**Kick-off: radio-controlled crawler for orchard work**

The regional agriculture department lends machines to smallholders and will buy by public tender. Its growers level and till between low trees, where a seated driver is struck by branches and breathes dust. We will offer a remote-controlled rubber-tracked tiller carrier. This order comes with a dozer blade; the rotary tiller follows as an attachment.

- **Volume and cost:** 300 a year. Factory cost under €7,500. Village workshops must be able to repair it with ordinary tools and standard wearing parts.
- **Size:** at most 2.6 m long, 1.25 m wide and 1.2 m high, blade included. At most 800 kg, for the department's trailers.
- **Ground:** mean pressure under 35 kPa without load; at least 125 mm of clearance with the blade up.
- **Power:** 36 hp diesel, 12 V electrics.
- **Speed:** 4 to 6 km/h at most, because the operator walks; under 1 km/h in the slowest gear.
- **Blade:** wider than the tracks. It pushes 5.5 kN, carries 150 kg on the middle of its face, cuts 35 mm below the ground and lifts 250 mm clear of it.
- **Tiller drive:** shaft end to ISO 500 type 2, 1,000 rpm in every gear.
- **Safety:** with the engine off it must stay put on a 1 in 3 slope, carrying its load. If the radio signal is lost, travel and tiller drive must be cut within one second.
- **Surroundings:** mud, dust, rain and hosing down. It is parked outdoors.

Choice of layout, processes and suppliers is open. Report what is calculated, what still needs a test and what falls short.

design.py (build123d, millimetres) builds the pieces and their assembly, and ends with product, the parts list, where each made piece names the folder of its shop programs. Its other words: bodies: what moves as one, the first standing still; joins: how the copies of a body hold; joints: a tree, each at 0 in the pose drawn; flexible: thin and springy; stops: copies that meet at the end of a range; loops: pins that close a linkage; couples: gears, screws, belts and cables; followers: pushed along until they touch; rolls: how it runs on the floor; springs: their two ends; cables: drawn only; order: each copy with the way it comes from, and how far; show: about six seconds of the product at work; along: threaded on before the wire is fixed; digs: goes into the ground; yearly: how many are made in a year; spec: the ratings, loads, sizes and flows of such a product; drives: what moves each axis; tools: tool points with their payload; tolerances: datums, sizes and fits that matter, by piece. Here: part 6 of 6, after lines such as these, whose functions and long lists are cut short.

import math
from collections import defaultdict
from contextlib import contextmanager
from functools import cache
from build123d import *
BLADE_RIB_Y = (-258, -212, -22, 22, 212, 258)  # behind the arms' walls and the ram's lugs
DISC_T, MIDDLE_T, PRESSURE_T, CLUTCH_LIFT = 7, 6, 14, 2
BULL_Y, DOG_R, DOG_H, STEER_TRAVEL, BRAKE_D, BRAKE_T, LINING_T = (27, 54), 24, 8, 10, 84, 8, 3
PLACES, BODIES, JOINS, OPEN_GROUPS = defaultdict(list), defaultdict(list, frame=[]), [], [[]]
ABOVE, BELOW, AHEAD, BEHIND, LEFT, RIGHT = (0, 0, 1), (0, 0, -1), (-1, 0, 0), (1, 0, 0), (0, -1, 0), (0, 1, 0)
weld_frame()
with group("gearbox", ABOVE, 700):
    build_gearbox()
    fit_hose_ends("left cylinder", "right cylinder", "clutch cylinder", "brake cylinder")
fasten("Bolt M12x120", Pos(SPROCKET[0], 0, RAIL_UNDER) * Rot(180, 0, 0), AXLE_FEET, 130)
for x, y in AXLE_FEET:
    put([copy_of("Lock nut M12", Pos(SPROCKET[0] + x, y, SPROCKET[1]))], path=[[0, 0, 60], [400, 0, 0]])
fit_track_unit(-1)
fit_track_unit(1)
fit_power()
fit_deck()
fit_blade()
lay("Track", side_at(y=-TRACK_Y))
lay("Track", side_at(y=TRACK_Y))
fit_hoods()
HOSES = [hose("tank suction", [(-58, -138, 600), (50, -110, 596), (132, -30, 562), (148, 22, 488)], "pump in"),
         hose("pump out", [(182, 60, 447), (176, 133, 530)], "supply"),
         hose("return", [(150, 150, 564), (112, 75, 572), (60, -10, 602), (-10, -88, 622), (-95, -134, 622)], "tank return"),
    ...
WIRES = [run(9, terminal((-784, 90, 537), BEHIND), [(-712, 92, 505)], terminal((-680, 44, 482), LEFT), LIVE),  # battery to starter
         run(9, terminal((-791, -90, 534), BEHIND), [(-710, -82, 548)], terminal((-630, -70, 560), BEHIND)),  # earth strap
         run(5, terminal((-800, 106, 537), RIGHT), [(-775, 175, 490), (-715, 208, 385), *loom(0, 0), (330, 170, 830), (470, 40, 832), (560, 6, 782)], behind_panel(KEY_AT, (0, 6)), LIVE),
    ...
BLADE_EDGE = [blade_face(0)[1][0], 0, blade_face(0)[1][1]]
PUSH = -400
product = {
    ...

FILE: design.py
    "drives": [
        {"joint": "left sprocket", "by": ["Engine-1", "Flywheel-1"], "rated": 660, "peak": 1500, "speed": 200, "brake": True},  # 860 degrees a second in top gear
        {"joint": "lift", "by": ["Ram barrel-1", "Ram rod-1"], "rated": 1130, "peak": 1200, "speed": 20, "brake": True},  # 150 and 160 bar under the piston, at the shortest lever; a check valve holds it
        {"joint": "left steering", "by": ["Steering cylinder-1", "Steering rod-1"], "rated": 5700, "peak": 9200, "speed": 100},
        {"joint": "right steering", "by": ["Steering cylinder-3", "Steering rod-3"], "rated": 5700, "peak": 9200, "speed": 100},
        {"joint": "clutch", "by": ["Clutch cylinder-1", "Release bearing-1"], "rated": 7500, "peak": 12000, "speed": 20}],
    "rolls": {"along": [1, 0, 0], "wheels": [[name, copies[-3]] for name, copies in BODIES.items() if name.endswith(("wheel 1", "wheel 4"))], "driven_by": "left wheel 1"},
    "tools": [{"on": "Mouldboard-1", "at": BLADE_EDGE, "payload_kg": 150}],
    "digs": ["Mouldboard-1", "Blade back-1", "Blade end-1", "Blade end-2", *(f"Blade rib-{k}" for k in range(1, len(BLADE_RIB_Y) + 1))],
    # Oil: the pump charges the accumulator and then runs unloaded to the tank. The DRIVE section rests with pressure on the clutch cylinder
    #   and the spring brake open to the tank, so the machine is declutched and braked; only while its coil is live does it drive.
    # One rail: 12 V from the 60 Ah battery and the engine's 25 A alternator; the engine block is the earth.
    #   starter motor, 250 A: 9 mm cables from the pole clamp and to the block; its solenoid, 40 A, from its own stud through the start relay
    #   fuse 20 A, key switch, then: light switch and four lamps (2 A), two gauges and their senders, and the stop button
    #   stop button, then the driver board (15 A at most): pressed, or without radio, all coils drop: clutch out, brake on, fuel off, ram locked
    #   board to valve bank, 6 cores: RAISE, LOWER, LEFT, RIGHT (dog out and steering brake on) and DRIVE, 2.2 A each
    #   board to governor actuator, 4 cores: its supply, 1.5 A, and the relay coils FASTER and SLOWER; to the run solenoid, 2 cores: FUEL 1 A
    #   board to start relay, 2 cores: START 0.5 A, by radio or the start button, in series with both neutral switches
    #   receiver to board, 11 cores: its supply, 0.2 A, and nine contacts
    "cables": HOSES + WIRES,
    "order": OPEN_GROUPS[0],
    "show": [{"move": {"lift": -17, "clutch": CLUTCH_LIFT}, "seconds": 1}, {"move": {"clutch": 0}, "seconds": 0.2}, {"move": {"left sprocket": PUSH}, "seconds": 2, "steady": True},
             {"move": {"left sprocket": 1.5 * PUSH, "lift": 20}, "seconds": 2}, {"move": {"clutch": CLUTCH_LIFT, "left steering": STEER_TRAVEL}, "seconds": 0.3},
             {"move": {"left steering": 0, "right steering": STEER_TRAVEL}, "seconds": 0.3}, {"move": {"right steering": 0, "lift": 0}, "seconds": 1}],
    "spec": {"grams": 690000, "size": [2350, 1120, 1070], "volts": 12,
             "loads": [{"on": "Mouldboard-1", "newtons": 5500, "way": AHEAD, "at": BLADE_EDGE}]},
}
